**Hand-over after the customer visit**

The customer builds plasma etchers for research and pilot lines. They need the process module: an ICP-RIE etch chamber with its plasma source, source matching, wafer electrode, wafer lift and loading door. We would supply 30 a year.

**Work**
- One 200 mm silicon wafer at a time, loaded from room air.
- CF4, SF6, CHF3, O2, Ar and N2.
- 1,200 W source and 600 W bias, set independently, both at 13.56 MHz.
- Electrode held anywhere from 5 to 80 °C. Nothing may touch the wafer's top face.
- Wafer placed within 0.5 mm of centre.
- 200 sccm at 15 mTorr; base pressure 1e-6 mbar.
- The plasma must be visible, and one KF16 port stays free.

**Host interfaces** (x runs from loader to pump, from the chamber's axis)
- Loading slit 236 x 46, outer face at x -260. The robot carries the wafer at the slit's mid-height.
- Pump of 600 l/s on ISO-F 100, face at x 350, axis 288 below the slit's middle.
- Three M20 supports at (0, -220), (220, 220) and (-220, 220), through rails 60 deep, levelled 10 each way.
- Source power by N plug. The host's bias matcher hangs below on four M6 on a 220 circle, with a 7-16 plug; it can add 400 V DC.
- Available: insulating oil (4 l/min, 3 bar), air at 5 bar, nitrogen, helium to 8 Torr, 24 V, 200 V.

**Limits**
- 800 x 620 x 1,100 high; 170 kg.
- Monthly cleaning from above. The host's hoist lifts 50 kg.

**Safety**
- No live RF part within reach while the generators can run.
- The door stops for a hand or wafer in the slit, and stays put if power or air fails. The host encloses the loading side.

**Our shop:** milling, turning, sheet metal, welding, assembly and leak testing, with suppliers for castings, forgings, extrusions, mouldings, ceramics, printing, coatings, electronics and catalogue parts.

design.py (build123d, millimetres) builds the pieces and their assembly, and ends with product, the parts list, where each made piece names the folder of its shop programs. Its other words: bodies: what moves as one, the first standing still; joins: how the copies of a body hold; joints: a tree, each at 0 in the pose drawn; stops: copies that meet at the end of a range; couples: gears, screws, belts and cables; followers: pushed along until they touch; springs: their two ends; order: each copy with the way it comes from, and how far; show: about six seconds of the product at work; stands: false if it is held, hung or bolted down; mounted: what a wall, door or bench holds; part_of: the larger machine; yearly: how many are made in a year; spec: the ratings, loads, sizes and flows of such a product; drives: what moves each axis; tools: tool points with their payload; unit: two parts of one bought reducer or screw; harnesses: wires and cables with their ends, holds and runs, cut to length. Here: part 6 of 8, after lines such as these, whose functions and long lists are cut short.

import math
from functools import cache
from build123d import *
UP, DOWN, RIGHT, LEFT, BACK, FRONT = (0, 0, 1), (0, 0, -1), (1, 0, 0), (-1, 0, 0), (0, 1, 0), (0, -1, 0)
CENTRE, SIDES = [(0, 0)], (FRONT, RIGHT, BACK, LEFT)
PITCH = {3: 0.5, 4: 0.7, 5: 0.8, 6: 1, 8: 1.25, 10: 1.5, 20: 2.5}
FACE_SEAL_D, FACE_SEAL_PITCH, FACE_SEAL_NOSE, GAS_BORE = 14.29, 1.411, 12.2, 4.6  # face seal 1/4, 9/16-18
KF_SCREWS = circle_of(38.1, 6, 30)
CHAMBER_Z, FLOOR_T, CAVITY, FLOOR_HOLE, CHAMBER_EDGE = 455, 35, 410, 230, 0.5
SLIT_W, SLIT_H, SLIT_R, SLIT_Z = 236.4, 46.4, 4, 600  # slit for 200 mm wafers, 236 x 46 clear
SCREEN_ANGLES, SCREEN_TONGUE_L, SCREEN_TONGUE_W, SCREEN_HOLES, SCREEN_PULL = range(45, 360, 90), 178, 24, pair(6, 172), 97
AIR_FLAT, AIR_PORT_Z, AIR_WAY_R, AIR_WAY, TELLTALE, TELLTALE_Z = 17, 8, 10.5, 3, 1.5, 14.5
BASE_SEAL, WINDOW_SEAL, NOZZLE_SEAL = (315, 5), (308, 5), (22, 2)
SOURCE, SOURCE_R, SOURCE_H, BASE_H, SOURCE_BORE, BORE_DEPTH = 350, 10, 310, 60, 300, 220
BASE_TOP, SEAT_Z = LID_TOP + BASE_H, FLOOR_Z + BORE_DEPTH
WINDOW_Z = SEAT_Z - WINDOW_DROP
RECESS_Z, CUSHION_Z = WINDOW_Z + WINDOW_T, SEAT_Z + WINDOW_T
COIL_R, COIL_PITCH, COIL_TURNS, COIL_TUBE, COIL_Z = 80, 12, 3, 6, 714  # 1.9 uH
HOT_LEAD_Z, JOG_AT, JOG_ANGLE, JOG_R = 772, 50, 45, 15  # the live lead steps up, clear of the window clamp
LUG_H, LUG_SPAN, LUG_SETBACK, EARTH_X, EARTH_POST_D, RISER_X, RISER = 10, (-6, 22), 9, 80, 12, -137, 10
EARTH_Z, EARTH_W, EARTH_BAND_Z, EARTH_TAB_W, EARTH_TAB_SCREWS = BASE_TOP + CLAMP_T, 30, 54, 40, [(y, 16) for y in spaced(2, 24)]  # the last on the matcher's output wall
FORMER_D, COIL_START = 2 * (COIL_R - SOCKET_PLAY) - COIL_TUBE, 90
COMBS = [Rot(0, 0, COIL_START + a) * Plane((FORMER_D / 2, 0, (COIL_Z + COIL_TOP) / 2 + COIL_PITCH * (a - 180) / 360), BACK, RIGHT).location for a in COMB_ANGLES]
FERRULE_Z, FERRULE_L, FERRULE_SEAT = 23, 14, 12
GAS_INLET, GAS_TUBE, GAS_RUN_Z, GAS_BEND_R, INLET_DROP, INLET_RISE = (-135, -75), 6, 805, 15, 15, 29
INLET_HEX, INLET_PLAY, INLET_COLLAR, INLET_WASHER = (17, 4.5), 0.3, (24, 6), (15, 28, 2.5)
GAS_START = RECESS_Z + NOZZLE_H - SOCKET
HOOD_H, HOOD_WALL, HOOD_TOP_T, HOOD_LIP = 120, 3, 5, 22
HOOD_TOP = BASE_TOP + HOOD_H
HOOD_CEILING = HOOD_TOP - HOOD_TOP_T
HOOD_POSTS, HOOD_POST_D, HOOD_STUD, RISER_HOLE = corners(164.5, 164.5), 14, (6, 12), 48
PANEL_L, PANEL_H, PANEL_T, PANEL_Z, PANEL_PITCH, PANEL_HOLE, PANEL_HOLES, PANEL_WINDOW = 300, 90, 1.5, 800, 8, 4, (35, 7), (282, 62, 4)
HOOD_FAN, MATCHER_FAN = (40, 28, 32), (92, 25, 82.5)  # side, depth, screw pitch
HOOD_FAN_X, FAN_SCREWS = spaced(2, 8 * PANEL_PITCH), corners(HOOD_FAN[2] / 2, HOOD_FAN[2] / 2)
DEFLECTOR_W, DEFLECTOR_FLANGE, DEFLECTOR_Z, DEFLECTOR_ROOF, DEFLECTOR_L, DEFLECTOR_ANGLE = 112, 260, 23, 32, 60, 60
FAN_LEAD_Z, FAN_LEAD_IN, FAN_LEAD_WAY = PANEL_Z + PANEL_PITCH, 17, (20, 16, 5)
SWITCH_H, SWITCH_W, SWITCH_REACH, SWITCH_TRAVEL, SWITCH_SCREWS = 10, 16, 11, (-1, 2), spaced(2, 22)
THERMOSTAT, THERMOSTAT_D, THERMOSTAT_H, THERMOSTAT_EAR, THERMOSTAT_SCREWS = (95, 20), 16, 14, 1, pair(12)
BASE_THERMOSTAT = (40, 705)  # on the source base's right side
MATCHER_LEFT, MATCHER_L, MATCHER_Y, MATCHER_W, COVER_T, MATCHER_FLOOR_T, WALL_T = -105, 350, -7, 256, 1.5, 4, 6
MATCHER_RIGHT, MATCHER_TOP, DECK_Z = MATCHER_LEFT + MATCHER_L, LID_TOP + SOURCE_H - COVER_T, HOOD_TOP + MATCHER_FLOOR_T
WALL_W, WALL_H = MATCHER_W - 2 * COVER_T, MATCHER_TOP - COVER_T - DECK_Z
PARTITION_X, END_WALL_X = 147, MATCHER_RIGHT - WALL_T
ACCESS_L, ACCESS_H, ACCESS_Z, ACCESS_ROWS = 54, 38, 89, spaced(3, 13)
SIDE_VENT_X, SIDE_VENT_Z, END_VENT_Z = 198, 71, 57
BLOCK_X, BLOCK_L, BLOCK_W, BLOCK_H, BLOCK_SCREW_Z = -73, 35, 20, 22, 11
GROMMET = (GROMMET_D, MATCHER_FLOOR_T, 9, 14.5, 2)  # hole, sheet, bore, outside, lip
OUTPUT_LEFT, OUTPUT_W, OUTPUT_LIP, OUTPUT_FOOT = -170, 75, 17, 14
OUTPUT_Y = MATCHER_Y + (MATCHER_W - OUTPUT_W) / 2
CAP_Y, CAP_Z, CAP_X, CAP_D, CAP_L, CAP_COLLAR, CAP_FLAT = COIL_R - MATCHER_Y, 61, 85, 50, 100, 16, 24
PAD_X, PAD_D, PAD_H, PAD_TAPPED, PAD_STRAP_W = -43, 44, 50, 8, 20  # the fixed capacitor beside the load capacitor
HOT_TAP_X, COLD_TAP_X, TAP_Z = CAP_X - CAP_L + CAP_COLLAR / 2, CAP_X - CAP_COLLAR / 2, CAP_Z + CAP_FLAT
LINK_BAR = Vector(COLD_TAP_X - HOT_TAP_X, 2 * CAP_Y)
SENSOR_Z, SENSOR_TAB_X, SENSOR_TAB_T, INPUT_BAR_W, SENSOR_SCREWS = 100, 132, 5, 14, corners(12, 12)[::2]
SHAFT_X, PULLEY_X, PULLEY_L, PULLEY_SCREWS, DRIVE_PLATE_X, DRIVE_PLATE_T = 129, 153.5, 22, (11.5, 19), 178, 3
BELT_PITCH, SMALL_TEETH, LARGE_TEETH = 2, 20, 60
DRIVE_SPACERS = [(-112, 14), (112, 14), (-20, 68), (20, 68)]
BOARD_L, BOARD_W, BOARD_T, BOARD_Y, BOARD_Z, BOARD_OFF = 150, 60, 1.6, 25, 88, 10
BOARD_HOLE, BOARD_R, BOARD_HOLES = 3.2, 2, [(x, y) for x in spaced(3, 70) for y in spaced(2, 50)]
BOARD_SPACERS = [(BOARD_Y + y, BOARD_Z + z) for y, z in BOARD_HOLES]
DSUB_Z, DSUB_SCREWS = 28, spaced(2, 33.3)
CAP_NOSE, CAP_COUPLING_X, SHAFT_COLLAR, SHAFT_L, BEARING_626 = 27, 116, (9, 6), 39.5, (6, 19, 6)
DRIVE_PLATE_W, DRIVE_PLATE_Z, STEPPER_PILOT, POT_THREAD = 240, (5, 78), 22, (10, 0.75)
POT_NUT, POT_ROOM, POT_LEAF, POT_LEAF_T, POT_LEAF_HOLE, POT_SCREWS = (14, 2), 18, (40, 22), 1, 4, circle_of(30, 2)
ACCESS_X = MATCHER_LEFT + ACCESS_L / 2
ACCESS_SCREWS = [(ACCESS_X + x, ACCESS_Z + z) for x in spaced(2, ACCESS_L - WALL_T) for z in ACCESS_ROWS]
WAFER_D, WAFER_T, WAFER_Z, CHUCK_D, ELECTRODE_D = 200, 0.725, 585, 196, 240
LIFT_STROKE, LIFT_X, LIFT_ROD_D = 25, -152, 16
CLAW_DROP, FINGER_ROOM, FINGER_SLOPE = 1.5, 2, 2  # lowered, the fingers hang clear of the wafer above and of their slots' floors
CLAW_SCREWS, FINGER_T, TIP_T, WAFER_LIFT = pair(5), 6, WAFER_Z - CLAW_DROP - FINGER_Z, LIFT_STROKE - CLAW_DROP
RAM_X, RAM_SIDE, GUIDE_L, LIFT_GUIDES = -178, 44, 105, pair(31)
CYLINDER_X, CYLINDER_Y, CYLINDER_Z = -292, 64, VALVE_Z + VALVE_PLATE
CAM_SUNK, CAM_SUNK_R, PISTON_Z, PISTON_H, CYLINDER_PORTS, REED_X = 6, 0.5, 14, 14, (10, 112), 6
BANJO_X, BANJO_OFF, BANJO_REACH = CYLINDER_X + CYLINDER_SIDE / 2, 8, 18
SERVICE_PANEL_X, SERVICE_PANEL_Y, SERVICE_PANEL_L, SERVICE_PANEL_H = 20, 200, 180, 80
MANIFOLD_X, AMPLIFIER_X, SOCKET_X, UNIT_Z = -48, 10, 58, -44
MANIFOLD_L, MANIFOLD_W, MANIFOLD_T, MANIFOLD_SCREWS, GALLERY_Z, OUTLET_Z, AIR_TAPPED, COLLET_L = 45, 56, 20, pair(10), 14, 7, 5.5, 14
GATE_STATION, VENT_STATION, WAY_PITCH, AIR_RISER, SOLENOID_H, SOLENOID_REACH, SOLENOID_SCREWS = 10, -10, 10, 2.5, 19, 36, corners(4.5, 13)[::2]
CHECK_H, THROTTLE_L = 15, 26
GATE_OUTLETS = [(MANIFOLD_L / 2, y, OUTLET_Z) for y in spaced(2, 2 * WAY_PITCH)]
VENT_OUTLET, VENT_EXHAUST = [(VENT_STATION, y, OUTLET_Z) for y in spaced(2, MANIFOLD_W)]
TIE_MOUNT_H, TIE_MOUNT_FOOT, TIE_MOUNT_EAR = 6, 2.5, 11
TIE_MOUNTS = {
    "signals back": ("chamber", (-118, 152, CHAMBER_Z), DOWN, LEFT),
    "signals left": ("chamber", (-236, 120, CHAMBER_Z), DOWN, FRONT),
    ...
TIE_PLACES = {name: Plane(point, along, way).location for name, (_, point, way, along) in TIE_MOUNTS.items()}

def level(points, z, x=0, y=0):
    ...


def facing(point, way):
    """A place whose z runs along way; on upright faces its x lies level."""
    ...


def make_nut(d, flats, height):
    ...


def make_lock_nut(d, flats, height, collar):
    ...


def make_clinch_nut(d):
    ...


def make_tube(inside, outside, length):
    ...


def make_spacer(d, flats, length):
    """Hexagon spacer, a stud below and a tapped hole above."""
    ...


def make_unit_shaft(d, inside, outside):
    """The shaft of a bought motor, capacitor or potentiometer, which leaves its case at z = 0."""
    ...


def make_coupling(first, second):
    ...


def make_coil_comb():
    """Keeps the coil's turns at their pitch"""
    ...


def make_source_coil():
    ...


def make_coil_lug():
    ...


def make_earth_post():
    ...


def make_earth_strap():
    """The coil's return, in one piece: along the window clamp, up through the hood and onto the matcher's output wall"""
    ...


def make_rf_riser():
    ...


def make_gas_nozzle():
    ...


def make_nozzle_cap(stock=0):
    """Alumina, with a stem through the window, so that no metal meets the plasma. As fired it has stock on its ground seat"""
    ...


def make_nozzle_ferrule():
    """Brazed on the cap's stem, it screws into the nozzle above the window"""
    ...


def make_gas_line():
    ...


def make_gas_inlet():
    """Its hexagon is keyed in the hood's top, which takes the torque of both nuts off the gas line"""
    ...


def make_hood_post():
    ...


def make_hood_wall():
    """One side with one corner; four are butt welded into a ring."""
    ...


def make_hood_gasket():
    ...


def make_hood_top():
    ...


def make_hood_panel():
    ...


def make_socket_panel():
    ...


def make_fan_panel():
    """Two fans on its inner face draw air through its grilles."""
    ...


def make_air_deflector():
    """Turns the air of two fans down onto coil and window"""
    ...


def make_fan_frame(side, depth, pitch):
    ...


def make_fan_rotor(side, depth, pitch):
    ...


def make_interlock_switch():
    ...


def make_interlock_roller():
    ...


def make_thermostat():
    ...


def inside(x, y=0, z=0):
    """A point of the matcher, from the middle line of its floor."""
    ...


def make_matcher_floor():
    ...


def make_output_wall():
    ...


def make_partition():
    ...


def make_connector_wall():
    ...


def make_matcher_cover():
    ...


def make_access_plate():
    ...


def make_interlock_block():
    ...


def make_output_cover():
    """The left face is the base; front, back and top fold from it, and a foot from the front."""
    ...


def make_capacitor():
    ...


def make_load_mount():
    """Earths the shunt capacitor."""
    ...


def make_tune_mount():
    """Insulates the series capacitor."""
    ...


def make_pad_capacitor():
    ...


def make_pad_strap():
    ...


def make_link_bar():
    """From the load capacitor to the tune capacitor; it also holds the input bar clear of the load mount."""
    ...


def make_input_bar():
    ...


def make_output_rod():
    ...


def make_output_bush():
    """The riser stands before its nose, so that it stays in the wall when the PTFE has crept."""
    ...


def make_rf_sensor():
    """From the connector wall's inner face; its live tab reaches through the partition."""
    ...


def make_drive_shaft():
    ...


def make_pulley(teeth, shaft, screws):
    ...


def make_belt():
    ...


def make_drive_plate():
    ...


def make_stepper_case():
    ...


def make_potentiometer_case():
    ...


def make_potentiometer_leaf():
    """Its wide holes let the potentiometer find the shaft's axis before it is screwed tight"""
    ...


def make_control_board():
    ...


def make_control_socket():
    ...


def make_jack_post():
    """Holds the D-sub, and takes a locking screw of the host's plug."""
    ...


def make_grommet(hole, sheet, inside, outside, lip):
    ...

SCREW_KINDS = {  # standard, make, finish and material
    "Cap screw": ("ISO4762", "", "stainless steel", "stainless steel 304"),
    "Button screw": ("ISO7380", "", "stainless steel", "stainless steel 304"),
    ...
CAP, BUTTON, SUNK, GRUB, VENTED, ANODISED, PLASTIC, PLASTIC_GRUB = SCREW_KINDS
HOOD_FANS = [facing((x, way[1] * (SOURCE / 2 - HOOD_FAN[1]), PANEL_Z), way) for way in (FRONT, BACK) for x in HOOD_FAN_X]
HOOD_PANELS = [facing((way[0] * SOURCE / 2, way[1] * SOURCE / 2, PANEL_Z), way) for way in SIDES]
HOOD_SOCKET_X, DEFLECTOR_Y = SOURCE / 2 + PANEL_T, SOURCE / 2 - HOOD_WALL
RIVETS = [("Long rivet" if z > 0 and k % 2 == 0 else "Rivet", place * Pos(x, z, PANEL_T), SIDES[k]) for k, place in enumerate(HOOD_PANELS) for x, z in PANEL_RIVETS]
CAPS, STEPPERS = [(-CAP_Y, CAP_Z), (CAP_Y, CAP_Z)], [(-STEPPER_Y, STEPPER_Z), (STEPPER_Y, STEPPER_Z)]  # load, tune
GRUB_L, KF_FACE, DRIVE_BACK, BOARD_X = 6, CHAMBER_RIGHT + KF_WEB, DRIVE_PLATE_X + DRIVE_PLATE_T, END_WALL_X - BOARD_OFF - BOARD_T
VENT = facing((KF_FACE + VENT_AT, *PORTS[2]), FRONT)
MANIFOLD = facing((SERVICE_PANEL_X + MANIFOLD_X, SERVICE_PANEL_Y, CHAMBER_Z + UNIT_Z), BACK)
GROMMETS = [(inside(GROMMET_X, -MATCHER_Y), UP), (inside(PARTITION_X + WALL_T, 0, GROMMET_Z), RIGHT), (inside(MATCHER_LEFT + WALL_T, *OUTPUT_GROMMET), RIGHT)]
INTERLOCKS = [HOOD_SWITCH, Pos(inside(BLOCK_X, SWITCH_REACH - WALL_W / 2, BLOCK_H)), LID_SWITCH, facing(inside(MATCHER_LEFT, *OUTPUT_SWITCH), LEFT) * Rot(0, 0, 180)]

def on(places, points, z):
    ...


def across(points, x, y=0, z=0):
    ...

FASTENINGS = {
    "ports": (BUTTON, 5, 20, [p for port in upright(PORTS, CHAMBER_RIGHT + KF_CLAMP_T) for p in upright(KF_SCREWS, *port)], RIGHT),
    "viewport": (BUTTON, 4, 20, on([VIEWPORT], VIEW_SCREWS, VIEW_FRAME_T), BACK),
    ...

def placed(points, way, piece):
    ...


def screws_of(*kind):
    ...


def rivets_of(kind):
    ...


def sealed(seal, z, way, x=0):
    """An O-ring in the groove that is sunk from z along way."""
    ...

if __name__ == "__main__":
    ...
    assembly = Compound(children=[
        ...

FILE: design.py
        Pos(0, 0, COIL_Z) * Rot(0, 0, COIL_START) * make_source_coil(),  # Source coil-1
        *[comb * make_coil_comb() for comb in COMBS],  # Coil comb
        *[Pos(x, COIL_R, z) * Rot(0, 0, a) * make_coil_lug() for x, z, a in ((EARTH_X, COIL_Z, 180), (RISER_X, HOT_LEAD_Z, 0))],  # Coil lug
        Pos(EARTH_X, COIL_R, COIL_Z + LUG_H / 2) * make_earth_post(),  # Earth post-1
        Pos(0, 0, EARTH_Z) * make_earth_strap(),  # Earth strap-1
        Pos(RISER_X, COIL_R, HOT_LEAD_Z + LUG_H / 2) * make_rf_riser(),  # RF riser-1
        sealed(NOZZLE_SEAL, RECESS_Z, DOWN),  # Nozzle seal-1
        Pos(0, 0, RECESS_Z) * make_gas_nozzle(),  # Gas nozzle-1
        Pos(0, 0, WINDOW_Z) * make_nozzle_cap(),  # Nozzle cap-1
        Pos(0, 0, WINDOW_Z + FERRULE_Z) * make_nozzle_ferrule(),  # Nozzle ferrule-1
        Pos(0, 0, GAS_START) * Rot(0, 0, math.degrees(math.atan2(*GAS_INLET[::-1]))) * make_gas_line(),  # Gas line-1
        Pos(*GAS_INLET, HOOD_CEILING) * make_gas_inlet(),  # Gas inlet-1
        Pos(*GAS_INLET, HOOD_TOP) * make_tube(*INLET_WASHER),  # Inlet washer-1
        Pos(*GAS_INLET, HOOD_TOP + INLET_WASHER[2]) * make_nut(FACE_SEAL_D, 19, 5),  # Inlet nut-1
        *placed(level(HOOD_POSTS, BASE_TOP), UP, make_hood_post()),  # Hood post
        *[Rot(0, 0, a) * Pos(0, (HOOD_WALL - SOURCE) / 2, BASE_TOP) * make_hood_gasket() for a in range(0, 360, 90)],  # Hood gasket
        *[Pos(0, 0, BASE_TOP) * Rot(0, 0, a) * make_hood_wall() for a in range(0, 360, 90)],  # Hood wall
        Pos(0, 0, HOOD_CEILING) * make_hood_top(),  # Hood top-1
        *[place * make_fan_panel() for place in HOOD_PANELS[::2]],  # Fan panel
        HOOD_PANELS[1] * make_socket_panel(),  # Socket panel-1
        HOOD_PANELS[3] * make_hood_panel(),  # Hood panel-1
        *[Rot(0, 0, a) * Pos(0, -DEFLECTOR_Y, PANEL_Z) * make_air_deflector() for a in (0, 180)],  # Air deflector
        *rivets_of("Rivet"),  # Rivet
        *rivets_of("Long rivet"),  # Long rivet
        *[place * make_fan_frame(*HOOD_FAN) for place in HOOD_FANS],  # Hood fan frame
        *[place * make_fan_rotor(*HOOD_FAN) for place in HOOD_FANS],  # Hood fan rotor
        *[place * Pos(p) * Rot(180, 0, 0) * make_lock_nut(3, 5.5, 2.4, 4) for place in HOOD_FANS for p in level(FAN_SCREWS, 0)],  # Lock nut M3
        facing((*THERMOSTAT, HOOD_CEILING), DOWN) * make_thermostat(),  # Thermostat-1
        facing((SOURCE / 2, *BASE_THERMOSTAT), RIGHT) * Rot(0, 0, 90) * make_thermostat(),  # Thermostat-2
        *[place * make_interlock_switch() for place in INTERLOCKS],  # Interlock switch
        *[place * make_interlock_roller() for place in INTERLOCKS],  # Interlock roller

        Pos(0, MATCHER_Y, HOOD_TOP) * make_matcher_floor(),  # Matcher floor-1
        facing(inside(MATCHER_LEFT), RIGHT) * make_output_wall(),  # Output wall-1
        facing(inside(PARTITION_X), RIGHT) * make_partition(),  # Partition-1
        facing(inside(END_WALL_X), RIGHT) * make_connector_wall(),  # Connector wall-1
        Pos(inside(0)) * make_matcher_cover(),  # Matcher cover-1
        *placed([inside(x, -WALL_W / 2, z) for x, z in ACCESS_SCREWS[3:]], BACK, make_clinch_nut(3)),  # Clinch nut M3
        facing(inside(ACCESS_X, -MATCHER_W / 2, ACCESS_Z), FRONT) * make_access_plate(),  # Access plate-1
        Pos(inside(BLOCK_X, SWITCH_REACH - WALL_W / 2)) * make_interlock_block(),  # Interlock block-1
        Pos(OUTPUT_LEFT, OUTPUT_Y, HOOD_TOP) * make_output_cover(),  # Output cover-1
        facing(inside(MATCHER_LEFT + WALL_T, 0, END_VENT_Z), RIGHT) * make_fan_frame(*MATCHER_FAN),  # Matcher fan frame-1
        facing(inside(MATCHER_LEFT + WALL_T, 0, END_VENT_Z), RIGHT) * make_fan_rotor(*MATCHER_FAN),  # Matcher fan rotor-1
        facing(inside(CAP_X, *CAPS[0]), RIGHT) * make_load_mount(),  # Load mount-1
        facing(inside(CAP_X, *CAPS[1]), RIGHT) * make_tune_mount(),  # Tune mount-1
        facing(inside(CAP_X, *CAPS[0]), RIGHT) * make_capacitor(),  # Load capacitor-1
        facing(inside(CAP_X, *CAPS[1]), RIGHT) * make_capacitor(),  # Tune capacitor-1
        facing(inside(CAP_X + CAP_NOSE, *CAPS[0]), RIGHT) * make_unit_shaft(6, CAP_NOSE, 15),  # Load capacitor shaft-1
        facing(inside(CAP_X + CAP_NOSE, *CAPS[1]), RIGHT) * make_unit_shaft(6, CAP_NOSE, 15),  # Tune capacitor shaft-1
        Pos(inside(PAD_X, -CAP_Y)) * make_pad_capacitor(),  # Pad capacitor-1
        Pos(inside(PAD_X, -CAP_Y, PAD_H)) * make_pad_strap(),  # Pad strap-1
        Plane(inside(HOT_TAP_X, -CAP_Y, TAP_Z), LINK_BAR, UP).location * make_link_bar(),  # Link bar-1
        Pos(inside(HOT_TAP_X, -CAP_Y, TAP_Z + LUG_H)) * make_input_bar(),  # Input bar-1
        facing(inside(CAP_X - CAP_L, *CAPS[1]), LEFT) * make_output_rod(),  # Output rod-1
        facing(inside(MATCHER_LEFT, *CAPS[1]), RIGHT) * make_output_bush(),  # Output bush-1
        facing(inside(END_WALL_X, -CAP_Y, SENSOR_Z), RIGHT) * make_rf_sensor(),  # RF sensor-1
        *placed(across(CAPS, CAP_COUPLING_X), RIGHT, make_coupling(6, 6)),  # Capacitor coupling
        *placed(across(CAPS, SHAFT_X), RIGHT, make_drive_shaft()),  # Drive shaft
        *placed(across(CAPS, PARTITION_X), RIGHT, make_tube(BEARING_626[0], 10.2, BEARING_626[2])),  # Shaft bearing inner
        *placed(across(CAPS, PARTITION_X), RIGHT, make_tube(10.8, *BEARING_626[1:])),  # Shaft bearing outer
        *placed(across(CAPS, PULLEY_X), RIGHT, make_pulley(LARGE_TEETH, 6, PULLEY_SCREWS)),  # Large pulley
        *placed(across(STEPPERS, PULLEY_X), RIGHT, make_pulley(SMALL_TEETH, 5, PULLEY_SCREWS[:1])),  # Small pulley
        *[facing(inside(PULLEY_X + 1.5, y, z), RIGHT) * Rot(0, 0, math.degrees(math.atan2(v - z, u - y))) * make_belt() for (y, z), (u, v) in zip(CAPS, STEPPERS)],  # Belt
        *placed(across(DRIVE_SPACERS, PARTITION_X + WALL_T), RIGHT, make_spacer(4, 7, DRIVE_PLATE_X - PARTITION_X - WALL_T)),  # Drive spacer
        facing(inside(DRIVE_PLATE_X), RIGHT) * make_drive_plate(),  # Drive plate-1
        *placed(across(STEPPERS, DRIVE_BACK), LEFT, make_stepper_case()),  # Stepper case
        *placed(across(STEPPERS, DRIVE_BACK), LEFT, make_unit_shaft(5, 20, 24)),  # Stepper shaft
        *placed(across(CAPS, DRIVE_BACK), RIGHT, make_potentiometer_leaf()),  # Potentiometer leaf
        *placed(across(CAPS, DRIVE_BACK), LEFT, make_nut(POT_THREAD[0], *POT_NUT)),  # Potentiometer nut

        *placed(across(CAPS, DRIVE_BACK + POT_LEAF_T), LEFT, make_potentiometer_case()),  # Potentiometer case
        *placed(across(CAPS, DRIVE_BACK + POT_LEAF_T), LEFT, make_unit_shaft(6, 12, 12)),  # Potentiometer shaft
        *placed(across(BOARD_SPACERS, END_WALL_X), LEFT, make_spacer(3, 5.5, BOARD_OFF)),  # Board spacer
        facing(inside(BOARD_X + BOARD_T, BOARD_Y, BOARD_Z), LEFT) * make_control_board(),  # Control board-1
        facing(inside(MATCHER_RIGHT, 0, DSUB_Z), RIGHT) * make_control_socket(),  # Control socket-1
        *placed([inside(MATCHER_RIGHT + 1, y, DSUB_Z) for y in DSUB_SCREWS], RIGHT, make_jack_post()),  # Jack post
        facing((HOOD_SOCKET_X, 0, PANEL_Z), RIGHT) * Rot(0, 0, 90) * make_control_socket(),  # Control socket-2
        *placed([(HOOD_SOCKET_X + 1, 0, PANEL_Z + z) for z in DSUB_SCREWS], RIGHT, make_jack_post()),  # Jack post
        *placed([(SOURCE / 2, 0, PANEL_Z + z) for z in DSUB_SCREWS], LEFT, make_nut(3, 5.5, 2.4)),  # Nut M3
        *[facing(at, way) * make_grommet(*GROMMET) for at, way in GROMMETS],  # Grommet

        *screws_of(CAP, 3, 12),  # Cap screw M3x12
        *screws_of(CAP, 3, 25),  # Cap screw M3x25
        *screws_of(CAP, 3, 30),  # Cap screw M3x30
        *screws_of(CAP, 3, 35),  # Cap screw M3x35
        *screws_of(CAP, 3, 40),  # Cap screw M3x40
        *screws_of(CAP, 4, 20),  # Cap screw M4x20
        *screws_of(CAP, 4, 25),  # Cap screw M4x25
        *screws_of(CAP, 4, 40),  # Cap screw M4x40
        *screws_of(CAP, 4, 50),  # Cap screw M4x50
        *screws_of(CAP, 5, 12),  # Cap screw M5x12
        *screws_of(CAP, 5, 16),  # Cap screw M5x16
        *screws_of(CAP, 5, 20),  # Cap screw M5x20
        *screws_of(CAP, 5, 45),  # Cap screw M5x45
        *screws_of(CAP, 6, 16),  # Cap screw M6x16
        *screws_of(CAP, 6, 20),  # Cap screw M6x20
        *screws_of(CAP, 6, 25),  # Cap screw M6x25
        *screws_of(CAP, 6, 65),  # Cap screw M6x65
        *screws_of(CAP, 8, 30),  # Cap screw M8x30
        *screws_of(CAP, 8, 35),  # Cap screw M8x35
        *screws_of(CAP, 8, 60),  # Cap screw M8x60
        *screws_of(BUTTON, 3, 5),  # Button screw M3x5
        *screws_of(BUTTON, 3, 6),  # Button screw M3x6
        *screws_of(BUTTON, 3, 8),  # Button screw M3x8
        *screws_of(BUTTON, 3, 12),  # Button screw M3x12
        *screws_of(BUTTON, 3, 14),  # Button screw M3x14
        *screws_of(BUTTON, 3, 16),  # Button screw M3x16
        *screws_of(BUTTON, 3, 35),  # Button screw M3x35
        *screws_of(BUTTON, 4, 10),  # Button screw M4x10
        *screws_of(BUTTON, 4, 20),  # Button screw M4x20
        *screws_of(BUTTON, 5, 8),  # Button screw M5x8
        *screws_of(BUTTON, 5, 12),  # Button screw M5x12
        *screws_of(BUTTON, 5, 20),  # Button screw M5x20
        *screws_of(BUTTON, 6, 10),  # Button screw M6x10
        *screws_of(SUNK, 3, 10),  # Countersunk screw M3x10
        *screws_of(SUNK, 5, 10),  # Countersunk screw M5x10
        *screws_of(GRUB, 3, 6),  # Set screw M3x6
        *screws_of(GRUB, 6, 6),  # Set screw M6x6
        *screws_of(VENTED, 3, 12),  # Vented screw M3x12
        *screws_of(VENTED, 4, 12),  # Vented screw M4x12
        *screws_of(VENTED, 4, 50),  # Vented screw M4x50
        *screws_of(VENTED, 6, 16),  # Vented screw M6x16
        *screws_of(ANODISED, 3, 12),  # Anodised screw M3x12
        *screws_of(PLASTIC, 3, 16),  # PEEK screw M3x16
        *screws_of(PLASTIC_GRUB, 6, 12),  # PEEK set screw M6x12
    ])


def copies(piece, last=1, first=1):
    return [f"{piece}-{k}" for k in range(first, last + 1)]


def screw_name(kind, d, length):
    return f"{kind} M{d}x{length}"


def screws(fastening):
    """The copies that make one of the fastenings."""
    roles, kind = list(FASTENINGS), FASTENINGS[fastening][:3]
    before = sum(len(FASTENINGS[r][3]) for r in roles[:roles.index(fastening)] if FASTENINGS[r][:3] == kind)
    return copies(screw_name(*kind), before + len(FASTENINGS[fastening][3]), before + 1)


def put(names, *moves):
    """A step of assembly; ways and distances in turn lead from the piece's place outward."""
    step = {"put": [names] if isinstance(names, str) else names}
    if len(moves) > 2:
        return {**step, "path": [tuple(Vector(way) * travel) for way, travel in zip(moves[::2], moves[1::2])]}
    return {**step, **dict(zip(("from", "travel"), moves))}


def fasten(fastening, beyond=15):
    *_, length, _, way = FASTENINGS[fastening]
    return put(screws(fastening), way, length + beyond)


def riveted(kind):
    ways = [way for name, _, way in RIVETS if name == kind]
    return [put([f"{kind}-{k}" for k, way in enumerate(ways, 1) if way == side], side, 15) for side in SIDES if side in ways]


def tie_mount(name):
    return f"Tie mount-{list(TIE_MOUNTS).index(name) + 1}"


def tie_mounts_on(host):
    return [step for name, (on, _, way, _) in TIE_MOUNTS.items() if on == host for step in (put(tie_mount(name), way, 20), fasten(f"tie mount {name}"))]


def unit(name, steps, *moves):
    """A group that is built on the bench and then put on."""
    return [{"group": name, "steps": steps}, put("@" + name, *moves)]


def members(steps):
    return [name for step in steps for name in (members(step["steps"]) if "group" in step else step["put"]) if name[0] != "@"]


def thread(male, d, start, way, length, pitch=None):
    return {"male": male, "d": d, "pitch": pitch or PITCH[d], "from": start, "to": tuple(Vector(start) + Vector(way) * length)}


def made(material, finish, *names, **more):
    return {name: {"folder": name.lower().replace(" ", "_"), "material": material, "finish": finish, **more} for name in names}


def bought(what, finish, material=None, grams=None, **more):
    return {"bought": what, "finish": finish, **({"material": material} if material else {}), **({"grams": grams} if grams else {}), **more}


def bought_screw(kind, d, length):
    standard, note, finish, material = SCREW_KINDS[kind]
    return bought(f"{standard} M{d}x{length} {note}".strip(), finish, material)


def o_ring(seal, rubber="FKM"):
    return bought("ORING {}x{}".format(*seal), "black rubber", f"rubber {rubber}")


def joint(name, kind, parent, at, axis, travel=None, **more):
    return {"name": name, "type": kind, "on": parent, "moves": name, "at": at, "axis": axis, **({"range": travel} if travel else {}), **more}


LIFT_CARRIAGE = [
    put("Lift arm-1"),
    *unit("feedthrough", [put("Lift rod-1"), put("Bellows-1", UP, 170), put("Bellows flange-1", UP, 110)], UP, 20), fasten("lift rod"),
    put("Rod bush-1", UP, 80), put("Bellows seal-1", UP, 50),
    put(copies("Lift guide rod", 2), DOWN, 20), fasten("lift guides"), put("Lift flag-1", FRONT, 20), fasten("flag")]
LIFT = [
    put(["Ball screw-1", "Ball nut-1"]), put("Push rod-1", UP, 50), put("Lift barrel-1", DOWN, 100), fasten("grease plug"),
    put(["Screw bearing inner-1", "Screw bearing outer-1"], DOWN, 30), put("Bearing nut-1", DOWN, 30),
    *unit("motor housing", [put("Motor housing-1"), put(copies("Barrel dowel", 2), UP, 15)], DOWN, 40), fasten("motor housing"), put("Bearing retainer-1", DOWN, 50),
    put("Coupling-1", DOWN, 45), put(["Lift motor case-1", "Lift motor shaft-1"], DOWN, 35), fasten("lift motor", 80), fasten("coupling"),
    *unit("lift guide", [put("Lift block-1"), put(copies("Small bush", 2), DOWN, 20), put([*copies("Small bush", 4, 3), "Large bush-1"], UP, 40),
                         put([*copies("Small wiper", 2), "Large wiper-1"], UP, 10)], UP, 95), fasten("lift block"),
    *unit("lift carriage", LIFT_CARRIAGE, UP, 110), fasten("push rod"),
    *unit("lift hanger", [put("Lift plate-1"), put("Lift foot-1", UP, 20), fasten("plate to foot"), put(copies("Slot sensor", 2), RIGHT, 20), fasten("slot sensors"),
                          *tie_mounts_on("lift plate")], LEFT, 40), fasten("lift plate")]
WELL = [put("Well tube-1"), put("Well top flange-1", UP, 20), put("Well bottom flange-1", DOWN, 20), put("Port tube-1", RIGHT, 50), put("Port flange-1", RIGHT, 20), put("Well seal-1", UP, 10)]
STEM = [put("Bottom plate-1"), put("Stem tube-1", UP, 20), put("Stem head-1", UP, 20), put("Bottom seal-1", UP, 310)]
CLAW_RING = [put("Lift ring-1"), put(copies("Claw post", 3), UP, 20), fasten("claw posts")]
ELECTRODE = [
    put("Table-1"), put("Insulator seal-1", UP, 30), put("Insulator-1", UP, 30), put("Insulator seal-2", UP, 30),
    *unit("brazed electrode", [put("Electrode base-1"), put("Electrode top-1", UP, 20)], UP, 30),
    put(copies("Screw sleeve", 6), DOWN, 35), put(copies("Heavy washer M5", 6), DOWN, 20), put(copies("Spring washer M5", 6), DOWN, 20), fasten("electrode"), put("Chuck arrestor-1", DOWN, 75),
    put([*copies("Oil fitting", 2), "Helium fitting-1"], DOWN, 50), put("Temperature probe-1", DOWN, 50), put("Bias rod-1", DOWN, 50), put("Contact band-1", DOWN, 15),
    put(copies("Oil tube", 2), DOWN, 340), *unit("helium line", [put("Helium tube-1"), put("Line arrestor-1", UP, 60)], DOWN, 380)]
SERVICES = [put("Service plate-1"), put("Bias jack-1", DOWN, 25), fasten("bias jack"), put([*copies("Oil gland", 2), "Helium gland-1", "Fibre coupler-1"], DOWN, 45)]
GATE = [put("Gate-1"), put("Gate seal-1", RIGHT, 10), put([*copies("Gate cam", 2), "Spring lug-1"], LEFT, 10), fasten("cams")]
BEAM = [
    put("Gate beam-1"), put("Gate spring-1", RIGHT, 30), put("Spring pin-1", DOWN, 25),
    *unit("gate", [*GATE, put(copies("Cam roller", 2), FRONT, 70), put(copies("Cam roller", 4, 3), BACK, 70)], RIGHT, 30),
    put(copies("Roller pin", 2), FRONT, 80), put(copies("Roller pin", 4, 3), BACK, 80), put(copies("Floating joint", 2), DOWN, 25), put(copies("Valve guide rod", 2), DOWN, 30)]
VALVE = [
    put("Valve block-1"), put(copies("Large bush", 3, 2), UP, 50), put("Valve head-1", UP, 20), put(copies("Large bush", 5, 4), UP, 60), put(copies("Large wiper", 3, 2), UP, 30),
    *unit("beam", BEAM, UP, 180),
    *[put([f"Cylinder barrel-{k}", f"Cylinder rod-{k}"], DOWN, 200) for k in (1, 2)], put(copies("Reed switch", 2), BACK, 10),
    put(copies("Tie rod", 10), DOWN, 150), put("Valve foot-1", DOWN, 40), put(copies("Nut M5", 10), DOWN, 15), put("Valve cover-1", LEFT, 10), fasten("valve cover"),
    put([*copies("Banjo elbow", 2), *copies("Banjo tee", 2)], RIGHT, 15)]
PLUNGER = [put("Vent plunger-1"), put("Vent tip-1", BACK, 15), put("Vent stem seal-2", BACK, 40), put("Vent stem seal-1", BACK, 25), put("Vent cylinder seal-2", FRONT, 15)]
VENT_VALVE = [
    put("Vent body-1"), put("Vent stub seal-1", LEFT, 10), put("Vent stub-1", LEFT, 15), put("Vent cylinder seal-1", FRONT, 15),
    *unit("vent plunger", PLUNGER, FRONT, 55), put("Vent spring-1", FRONT, 15), put("Vent cylinder-1", FRONT, 55), put("Small banjo elbow-2", DOWN, 10)]
SWITCH_ARM = [put("Switch elbow-1"), put("Switch stub seal-1", LEFT, 10), put("Switch stub-1", LEFT, 15), put("Elbow seal-1", UP, 10)]
VIEWPORT_STACK = [put("Viewport frame-1"), *[put(f"Viewport {layer}-1", FRONT, 15) for layer in ("screen", "filter", "gasket", "pane")]]
AIR_VALVES = [
    put("Air manifold-1"), put(copies("Gate throttle", 2), LEFT, 10), put("Air fitting-1", DOWN, 10), put("Silencer-1", UP, 10), put([*copies("Silencer", 3, 2), "Small banjo elbow-1"], RIGHT, 10),
    put(["Pilot check-1", "Vent solenoid valve-1"], BACK, 20), put("Gate solenoid valve-1", BACK, 20), fasten("gate solenoid"), fasten("vent solenoid")]
SERVICE_PANEL = [put("Service panel-1"), *unit("air valves", AIR_VALVES, BACK, 10), fasten("manifold"), put(["Fibre amplifier-1", "Module socket-1"], BACK, 60), fasten("panel units", 40)]
COIL = [
    put("Source coil-1"), put("Coil lug-1", RIGHT, 50), put("Coil lug-2", LEFT, 20),
    put(["Earth post-1", "RF riser-1"], UP, 60), fasten("coil lugs"), put("Coil sleeve-1", DOWN, 90),
    *[put(names, comb.z_axis.direction, 18, DOWN, 90) for k, comb in enumerate(COMBS) for names in (f"Coil comb-{k + 1}", screws(f"comb {k}"))]]
FRONT_FANS, BACK_FANS = (
    [put(f"Fan panel-{k}"), *[put([f"Hood fan frame-{n}", f"Hood fan rotor-{n}"], inward, 15) for n in (2 * k - 1, 2 * k)], fasten(fans), put(copies("Lock nut M3", 8 * k, 8 * k - 7), inward, 15)]
    for k, fans, inward in ((1, "front fans", BACK), (2, "back fans", FRONT)))
HOOD_SOCKET = [put("Socket panel-1"), put("Control socket-2", RIGHT, 20), put(copies("Jack post", 4, 3), RIGHT, 20), put(copies("Nut M3", 2), LEFT, 15)]
HOOD = [
    *unit("hood weldment", [put("Hood top-1"), *[put(wall, DOWN, 120) for wall in copies("Hood wall", 4)]]),
    *tie_mounts_on("hood top"),
    put(["Interlock switch-1", "Interlock roller-1"], DOWN, 120), fasten("hood switch", 110), put("Thermostat-1", DOWN, 120), fasten("thermostat", 120),
    put(copies("Air deflector", 2), DOWN, 120), *unit("front fans", FRONT_FANS, FRONT, 45), *unit("back fans", BACK_FANS, BACK, 45),
    *unit("hood socket", HOOD_SOCKET, RIGHT, 20), put("Hood panel-1", LEFT, 10), *riveted("Rivet"), *riveted("Long rivet")]
DRIVE_PLATE = [
    put("Drive plate-1"), *tie_mounts_on("drive plate"),
    *[put([f"Stepper case-{k}", f"Stepper shaft-{k}"], RIGHT, 30) for k in (1, 2)], fasten("steppers"),
    put(copies("Small pulley", 2), LEFT, 30), fasten("load motor"), fasten("tune motor")]
PARTITION = [
    put("Partition-1"), put("Grommet-2", RIGHT, 15), *[put([f"Shaft bearing inner-{k}", f"Shaft bearing outer-{k}"], RIGHT, 15) for k in (1, 2)],
    put(copies("Drive shaft", 2), LEFT, 30), put(copies("Capacitor coupling", 2), LEFT, 20), put(copies("Large pulley", 2), RIGHT, 25), put(copies("Drive spacer", 4), RIGHT, 30),
    *unit("drive plate", DRIVE_PLATE, RIGHT, 35), {"put": copies("Belt", 2), "in_place": "threaded"},  # endless, and looped over their pulleys as the drive plate goes on
    fasten("drive plate"),
    *[step for k in (1, 2) for step in unit(f"potentiometer {k}", [
        put(f"Potentiometer leaf-{k}"), put([f"Potentiometer case-{k}", f"Potentiometer shaft-{k}"], RIGHT, 20), put(f"Potentiometer nut-{k}", LEFT, 20)], RIGHT, 55)],
    fasten("potentiometers", 40)]
MATCHER = [
    put("Matcher floor-1"), put("Grommet-1", UP, 15), *tie_mounts_on("matcher floor"), *unit("partition", PARTITION, UP, 20),
    *[step for name in ("Load", "Tune") for step in unit(f"{name.lower()} capacitor", [
        put(f"{name} mount-1"), put([f"{name} capacitor-1", f"{name} capacitor shaft-1"], LEFT, 50), fasten(f"{name.lower()} capacitor")], LEFT, 240)],
    fasten("load shaft", 60), fasten("tune shaft", 60), put("Output rod-1", LEFT, 110),
    put("Pad capacitor-1", UP, 130), fasten("pad foot"), put("Pad strap-1", UP, 80), fasten("pad strap", 90), fasten("pad top", 75),
    *unit("output wall", [put("Output wall-1"), put("Output bush-1", LEFT, 20), put(["Matcher fan frame-1", "Matcher fan rotor-1"], RIGHT, 20), fasten("matcher fan"),
                          put("Grommet-3", RIGHT, 15), *tie_mounts_on("output wall"), put(["Interlock switch-4", "Interlock roller-4"], LEFT, 15), fasten("output switch")], LEFT, 70),
    *unit("connector wall", [
        put("Connector wall-1"), put("RF sensor-1", LEFT, 30), fasten("rf sensor"), put("Control socket-1", RIGHT, 20), put(copies("Jack post", 2), RIGHT, 20),
        put(copies("Board spacer", len(BOARD_HOLES)), LEFT, 15), put("Control board-1", LEFT, 110), fasten("board")], RIGHT, 125),
    fasten("matcher floor"),
    put("Link bar-1", UP, 45), put("Input bar-1", UP, 30), fasten("link bar"), fasten("input bar", 25),
    put("Interlock block-1", FRONT, 25), put(["Interlock switch-2", "Interlock roller-2"], FRONT, 25), fasten("cover switch")]
LID = [
    put("Lid plate-1"), put([*copies("Base dowel", 2), "Base seal-1"], UP, 20), put("Source base-1", UP, 20), fasten("source base"),
    put("Window seal-1", UP, 40), put("Window-1", UP, 70), *[fasten(f"centring {k}") for k in range(4)],
    put("Window cushion-1", UP, 10), put("Window clamp-1", UP, 10), fasten("window clamp"),
    *unit("coil", COIL, UP, 90), put("Earth strap-1", UP, 200), fasten("earth"), fasten("earth post"), put("Nozzle seal-1", UP, 240),
    *unit("gas feed", [put("Gas line-1"), put("Gas nozzle-1", DOWN, 10), put("Gas inlet-1", UP, 10)], UP, 270),
    *unit("injector", [put("Nozzle cap-1"), put("Nozzle ferrule-1", UP, 20)], DOWN, 70),
    put("Lid striker-1", BACK, 10), fasten("lid striker"), fasten("lid bond"),
    put(copies("Hood post", 4), UP, 20), put(copies("Hood gasket", 4), UP, 200), put("Thermostat-2", RIGHT, 90), fasten("base thermostat", 80),
    *unit("hood", HOOD, UP, 200), fasten("hood"), put("Inlet washer-1", UP, 30), put("Inlet nut-1", UP, 30),
    *unit("matcher", MATCHER, UP, 80), fasten("matcher", 125), fasten("riser"), fasten("earth tab"),
    *unit("matcher cover", [put("Matcher cover-1"), put(copies("Clinch nut M3", 3), BACK, 10)], UP, 130), fasten("cover front"), fasten("cover back"), fasten("cover top"),
    put("Access plate-1", FRONT, 10), fasten("access plate"), fasten("access nuts"),
    put("Output cover-1", UP, 135), fasten("output lip"), fasten("output foot")]
ORDER = [
    put("Chamber-1"), put(copies("Lid dowel", 2), UP, 20), *tie_mounts_on("chamber"), put(["Interlock switch-3", "Interlock roller-3"], BACK, 15), fasten("lid switch"),
    *[put(name, DOWN, 30) for name in ("Earth stud-1", "Nut M6-1", *copies("Washer M6", 2), "Nut M6-2")],
    put(copies("Levelling column", 3), DOWN, 40), *[put(copies("Nut M20", k + 2, k), DOWN, 230) for k in (1, 4, 7, 10)],
    *unit("lift", LIFT, DOWN, 270), fasten("lift foot"), fasten("bellows"),
    *unit("well", WELL, DOWN, 160, RIGHT, 15, DOWN, 300), put(screws("well")[:4], DOWN, 35, BACK, 220), put(screws("well")[4:], DOWN, 35, FRONT, 220),
    *unit("stem", STEM, DOWN, 160, RIGHT, 15, DOWN, 380), fasten("bottom plate"),
    put("Ring guide-1", UP, 180), fasten("ring guide", 130), *unit("claw ring", CLAW_RING, UP, 180), fasten("lift ring", 170),
    put("Stem seal-1", UP, 140), *unit("electrode", ELECTRODE, UP, 490), fasten("stem", 300), *unit("services", SERVICES, DOWN, 60), fasten("service plate"),
    *[put(f"Pump screen-{k}", Vector(RIGHT).rotate(Axis.Z, a), SCREEN_PULL, UP, 180) for k, a in enumerate(SCREEN_ANGLES, 1)], fasten("pump screen", 170),
    put("Edge ring-1", UP, 100), put(copies("Claw finger", 3), UP, 90), fasten("claw fingers", 80),
    put("Scanner bracket-1", LEFT, 10), fasten("scanner bracket"),
    *unit("gate stop", [put("Stop block-1"), *[put([f"Stop roller-{k}", f"Back roller-{k}"], way, 25) for k, way in ((1, FRONT), (2, BACK))]], DOWN, 200),
    put(screws("stop block"), LEFT, 26, DOWN, 200),
    put(copies("Valve dowel", 2), LEFT, 20), *unit("gate valve", VALVE, LEFT, 90), fasten("valve head"), fasten("valve rib"),
    put("Sensor hoop-1", LEFT, 130), fasten("hoop front"), fasten("hoop back"), put(copies("Fibre head", 2), DOWN, 40), fasten("fibre heads"),
    put(copies("Slit fibre head", 2), LEFT, 100), fasten("slit heads", 90),
    put(copies("KF ring", 4), RIGHT, 10), put(copies("KF seal", 4), RIGHT, 10),
    put(["Vacuum gauge-1", "KF blank-1"], RIGHT, 10), *unit("switch arm", SWITCH_ARM, RIGHT, 10), *unit("vent valve", VENT_VALVE, RIGHT, 10),
    put(copies("KF clamp half", 4), UP, 30), put(copies("KF clamp half", 8, 5), DOWN, 30),
    *[put(screws("ports")[k::len(KF_SCREWS)], RIGHT, 22, Vector(0, *at).normalized(), 40, RIGHT, 110) for k, at in enumerate(KF_SCREWS)], put("Pressure switch-1", UP, 15),
    put("Viewport seal-1", BACK, 20), *unit("viewport", VIEWPORT_STACK, BACK, 20), fasten("viewport"),
    *unit("service panel", SERVICE_PANEL, BACK, 80), fasten("service panel"),
    put(["Lid seal-1", "RF gasket-1"], UP, 20), *unit("lid", LID, UP, 20), fasten("chamber bond"), put("Wafer-1", UP, SLIT_Z - WAFER_Z, LEFT, 460)]

SWITCHES = {  # the body that carries each, and what presses its roller
    "hood switch": ("lid", "Hood post-3"), "cover switch": ("lid", "Matcher cover-1"), "lid switch": ("frame", "Lid striker-1"), "output switch": ("lid", "Output cover-1")}
BODIES = {
    "claw lift": [*members(CLAW_RING), *copies("Claw finger", 3), "Lift rod-1", "Lift arm-1", "Lift flag-1", *copies("Lift guide rod", 2), "Push rod-1", "Ball nut-1",
                  *(name for role in ("claw fingers", "lift ring", "lift rod", "lift guides", "flag", "push rod") for name in screws(role))],
    "wafer": ["Wafer-1"],
    "lift screw": ["Ball screw-1", "Screw bearing inner-1", "Bearing nut-1", "Coupling-1", "Lift motor shaft-1", *screws("coupling")],
    "gate lift": [*(name for name in members(BEAM) if name not in members(GATE)), *copies("Cylinder rod", 2)],
    "gate clamp": members(GATE),
    "vent valve": members(PLUNGER),
    **{name: [f"Interlock roller-{k}"] for k, name in enumerate(SWITCHES, 1)},
    **{name: [f"{name.title()} capacitor shaft-1", *(f"{piece}-{k}" for piece in ("Capacitor coupling", "Drive shaft", "Shaft bearing inner", "Large pulley", "Potentiometer shaft")), *screws(f"{name} shaft")] for k, name in ((1, "load"), (2, "tune"))},
    **{f"{name} motor": [f"Stepper shaft-{k}", f"Small pulley-{k}", *screws(f"{name} motor")] for k, name in ((1, "load"), (2, "tune"))},
    **{f"hood fan {k}": [f"Hood fan rotor-{k}"] for k in range(1, 5)},
    "matcher fan": ["Matcher fan rotor-1"],
    **{f"levelling nut {k}": [f"Nut M20-{k + 3}"] for k in (1, 2, 3)},
}
FANS = [name for name in BODIES if "fan" in name]
PICK_UP = [{"move": {"claw lift": CLAW_DROP}, "seconds": 0.2}, {"move": {"claw lift": LIFT_STROKE, "wafer": WAFER_LIFT}, "seconds": 0.7}]

ALLOY, ALLOY_SHEET, STAINLESS, VACUUM_STEEL, GAS_STEEL, ALUMINA = "aluminium 6061-T6", "aluminium 5052-H32", "stainless steel 304", "stainless steel 304L", "stainless steel 316L", "ceramic Al2O3"
BRIGHT, STEEL, BLACK, SILVER = "aluminium", "stainless steel", "black plastic", "silver"
SERVO = "AC servo motor 40 mm 200 V 50 W 0.16 N m with encoder and 24 V brake"
CYLINDER = "compact air cylinder to ISO 21287, bore 40, stroke 80, double-acting, magnetic piston"
STEPPER = "stepper motor NEMA 17 x 34, 24 V 1 A 0.2 N m"
MICROSWITCH = "microswitch with sprung roller plunger and solder tags, 24 V 1 A"
BALL_SCREW = "ball screw 10 x 2 with machined end and threaded-nose nut"
LOAD_CAP, TUNE_CAP = "variable vacuum capacitor 100 to 2000 pF 3 kV, ten turns", "variable vacuum capacitor 10 to 80 pF 20 kV, ten turns"
POTENTIOMETER, SMALL_FAN, LARGE_FAN = "ten-turn potentiometer 10k", "fan 40 x 28 with brushless motor and low-speed alarm, 24 V 2.3 W", "fan 92 x 25 with brushless motor and low-speed alarm, 24 V 3 W"


def end(copy, by, at, out, **more):
    return {"on": copy, "by": by, "at": at, "out": out, **more}


def tie(name, bundle):
    return {"tie": tie_mount(name), "at": on([TIE_PLACES[name]], CENTRE, TIE_MOUNT_H + bundle / 2)[0], "along": TIE_MOUNTS[name][3]}


def on_unit(x, out, z):
    return (SERVICE_PANEL_X + x, SERVICE_PANEL_Y + out, CHAMBER_Z + UNIT_Z + z)


def hose(start, finish):
    return {"kind": "PU hose 4x2.5", "d": 4, "from": start, "to": finish}


def fibre(start, finish):
    return {"kind": "plastic optical fibre", "d": 2.2, "from": start, "to": finish}


def switch_tags(k):
    place = INTERLOCKS[k - 1]
    return end(f"Interlock switch-{k}", "solder", on([place], [(0, SWITCH_W / 2)], SWITCH_H / 2)[0], tuple(place.y_axis.direction), row=tuple(place.x_axis.direction), pitch=5)


def banjo(kind, k, way):
    y = CYLINDER_Y if kind == "tee" else -CYLINDER_Y
    return end(f"Banjo {kind}-{k + 1}", "fitting", (BANJO_X + BANJO_OFF, y + way[1] * BANJO_REACH, CYLINDER_Z + CYLINDER_PORTS[k]), way)


GATE_LINES = ("shut", "open")
SIGNALS = {  # the leads of each unit take the socket's pins in turn
    "gate": [("GATE_SHUT", "white", 0.05), ("GATE_OPEN", "green", 0.05), ("0V", "blue", 0.05)],
    "vent": [("VENT", "yellow", 0.05), ("0V", "blue", 0.05)],
    "curtain": [("+24V", "brown", 0.05), ("CURTAIN", "black", 0.01), ("0V", "blue", 0.05)],
    "reed1": [("+24V", "brown", 0.01), ("GATE_IS_OPEN", "blue", 0.01)],
    "reed2": [("+24V", "brown", 0.01), ("GATE_IS_SHUT", "blue", 0.01)],
    "slot1": [("+24V", "brown", 0.02), ("CLAWS_DOWN", "black", 0.01), ("0V", "blue", 0.02)],
    "slot2": [("+24V", "brown", 0.02), ("CLAWS_UP", "black", 0.01), ("0V", "blue", 0.02)],
    "lid": [("LID_INTERLOCK_IN", "white", 0.1), ("LID_INTERLOCK_OUT", "grey", 0.1)],
}
SIGNAL_LEADS = [(f"{name}.{k + 1}", *lead) for name, leads in SIGNALS.items() for k, lead in enumerate(leads)]
GAUGE_SIGNALS = {"gauge": "PRESSURE", "switch": "AT_ROOM_PRESSURE"}


def gauge_cable(k, name):
    """Pins 1, 3 and 4 of an M8 plug, to the socket's next three pins."""
    cores = (("+24V", "1", "brown"), ("0V", "3", "blue"), (GAUGE_SIGNALS[name], "4", "black"))
    return {"kind": "3x0.14 screened cable", "d": 4.2, "from": "socket", "to": name,
            "cores": [[net, str(n), pin, colour, 0.05] for n, (net, pin, colour) in enumerate(cores, len(SIGNAL_LEADS) + 3 * k + 1)]}


def solenoid_lead(name, station, z):
    return end(f"{name} solenoid valve-1", "lead", on([MANIFOLD], [(station, -SOLENOID_REACH)], z + SOLENOID_H / 2)[0], DOWN)


def collet(copy, port, way, length):
    return end(copy, "fitting", tuple((MANIFOLD * Pos(port)).position + Vector(way) * length), way)


def board_plug(name, **more):
    return {"board": "Control board-1", "ref": f"J{list(BOARD_PLUGS).index(name) + 1}", **more}


def board_lead(name, unit_end, length, gauge, amps, colours):
    """The wires of one unit, with their own plug on the control board."""
    return {"name": name, "after": "Input bar-1", "ends": {"board": board_plug(name, keyed="marked sleeve"), "unit": unit_end}, "runs": [{"via": ["board", length, "unit"], "cover": "twisted"}],
            "wires": [[net, f"board.{k}", f"unit.{k}", f"AWG{gauge} {colour}", amps] for k, (net, colour) in enumerate(zip(BOARD_PLUGS[name][1], colours.split()), 1)]}


def fan_cores(*fans):
    """Net, the fan's pin, wire and amps. A fan pulls its alarm wire to 0 V only while it is up to speed."""
    return [(net, f"{fan}.{pin}", f"AWG28 {colour}", amps) for fan in fans
            for pin, net, colour, amps in ((1, FAN_SUPPLY, "red", 0.13), (2, "0V", "black", 0.13), (3, f"{fan.upper()}_ALARM", "yellow", 0.01))]


def fan_wires(plug, *fans):
    """They take the plug's pins in turn."""
    return [[net, f"{plug}.{pin}", *core] for pin, (net, *core) in enumerate(fan_cores(*fans), 1)]


def in_series(plug, pin, first, second, nets):
    """Two contacts of the interlock loop, from a pin of the plug to the next."""
    ends = ((f"{plug}.{pin}", f"{first}.1"), (f"{first}.2", f"{second}.1"), (f"{second}.2", f"{plug}.{pin + 1}"))
    return [[net, *between, f"AWG28 {colour}", 0.1] for net, between, colour in zip(nets, ends, ("white", "grey", "violet"))]


def fan_plug(side, way, out, **more):
    return end("Hood top-1", "JST SM 3", (50, way * (145 - 8 * side), HOOD_CEILING - 6), out, row=BACK, **more)


def fan_lead(k, side, way):
    """It rises through the deflector; its plug is reached with the hood lifted off."""
    y = way * (DEFLECTOR_Y - FAN_LEAD_IN - 3 * side)
    return {"name": f"Hood fan {k}", "after": HOOD[-1]["put"][-1],
            "ends": {f"fan{k}": end(f"Hood fan frame-{k}", "lead", (side * 12, y, FAN_LEAD_Z), (-side, 0, 0)),
                     "plug": fan_plug(side, way, LEFT, mates=f"Hood inside.fan{k}")},
            "runs": [{"via": [f"fan{k}", 70 if side < 0 else 80, (0, y, PANEL_Z + DEFLECTOR_Z), "plug"], "cover": "sleeve"}],
            "wires": fan_wires("plug", f"fan{k}")}


def servo_cable(name, kind, d, z, amps):
    return {"name": name, "ends": {"motor": end("Lift motor case-1", "lead", (RAM_X + 26, 8, z), BACK), "host": {"by": "open", "at": (RAM_X + 16, 110, z), "out": FRONT}},
            "runs": [["motor", 105, "host"]], "cables": [{"kind": kind, "d": d, "from": "motor", "to": "host", "amps": amps}]}


FAN_SUPPLY = "FAN_24V"
FAN_PLACES = {1: (-1, -1), 2: (1, -1), 3: (-1, 1), 4: (1, 1)}
HOOD_FAN_ENDS = [f"fan{k}" for k in FAN_PLACES]
WINDINGS = ("A1", "A2", "B2", "B1")
BOARD_PLUGS = {  # JST XH, the RF sensor's PH: the place on the board, and the net of each pin
    "Host": ((22, -22), ["+24V_IN", "0V", "RS485_A", "RS485_B", "INTERLOCK_IN", "INTERLOCK_OUT"]),
    "Load motor": ((48, -22), [f"LOAD_{net}" for net in WINDINGS]),
    "Tune motor": ((-22, -22), [f"TUNE_{net}" for net in WINDINGS]),
    "Load position": ((58, 8), ["+3V3", "LOAD_POSITION", "0V"]),
    "Tune position": ((-38, 8), ["+3V3", "TUNE_POSITION", "0V"]),
    "RF sensor": ((53, 23), ["PHASE", "0V", "MAGNITUDE"]),
    "Matcher fan and switch": ((-14, 23), [*(net for net, *_ in fan_cores("fan")), "FANS_RUN", "INTERLOCK_OUT"]),
    "Hood fans and switch": ((25, 23), [*(net for net, *_ in fan_cores(*HOOD_FAN_ENDS)), "INTERLOCK_IN", "INTERLOCK_LINK"]),
}

# Supplies, all from the host, whose stop button cuts them:
#   24 V, 0.5 A at the module socket: both solenoid valves, fibre amplifier, reed switches, slot sensors, vacuum gauge and pressure switch, by the signal harness; the guard switch of the host's door cuts the feeds of both gate solenoids, pins 1 and 2
#   24 V, 1.3 A at the matcher's D-sub: control board, and behind its fuse of 2 A the steppers, potentiometers and RF sensor; behind a second of 1 A the five fans and their relay
#   the RF generators' interlock loop, through the same D-sub: the hood's switch, the thermostats of hood and source base, the relay that holds only while all five fans run, and the switches of matcher cover and output cover, in series; then the lid's switch, through pins 19 and 20 of the module socket; the loop must cut the chuck's 400 V DC too
#   200 V, 1 A with brake and encoder at the lift motor's two sockets
#   13.56 MHz: 1200 W for the source at the N jack; 600 W for the bias at the 7-16 jack, from the host's bias matcher, whose blocking capacitor holds the self-bias and whose choke adds the chuck's 400 V DC
#   protective earth at the stud under the chamber, and from the chamber by a lead to the lid; helium at 8 Torr for the wafer's back, at the tube in the service plate
#   air at 5 bar at the manifold's banjo, and from it by hose to both gate cylinders and the vent valve; the electrode's temperature goes by fibre to the coupler in the service plate
HARNESSES = [
    {"name": "Gate air",
     "ends": {**{f"{line} valve": collet(f"Gate throttle-{k + 1}", GATE_OUTLETS[k], LEFT, THROTTLE_L) for k, line in enumerate(GATE_LINES)},
              **{f"{line} tee": banjo("tee", k, BACK) for k, line in enumerate(GATE_LINES)}},
     "holds": {name: tie(f"air {name}", 8) for name in ("back", "left", "fork")},
     "runs": [["back", 75, "left", 63, "fork"], ["shut valve", 83, "back"], ["open valve", 70, "back"], ["fork", 150, "shut tee"], ["fork", 65, "open tee"]],
     "cables": [hose(f"{line} valve", f"{line} tee") for line in GATE_LINES]},
    *[{"name": f"Cylinder link {line}", "after": "Banjo tee-2", "ends": {"tee": banjo("tee", k, FRONT), "elbow": banjo("elbow", k, BACK)}, "runs": [["tee", 95, "elbow"]], "cables": [hose("tee", "elbow")]}
      for k, line in enumerate(GATE_LINES)],
    {"name": "Vent pilot",
     "ends": {"valve": collet("Air fitting-1", VENT_OUTLET, DOWN, COLLET_L),
              "pilot": end("Small banjo elbow-2", "fitting", on([VENT], [(-BANJO_REACH, -AIR_FLAT - BANJO_OFF)], AIR_PORT_Z)[0], LEFT)},
     "holds": {name: tie(f"pilot {name}", 4) for name in ("back", "middle", "right")},
     "runs": [["valve", 274, (20, 210, 335), (100, 210, 360), (130, 190, 435), "back", 130, "middle", 105, "right", 85, "pilot"]], "cables": [hose("valve", "pilot")]},
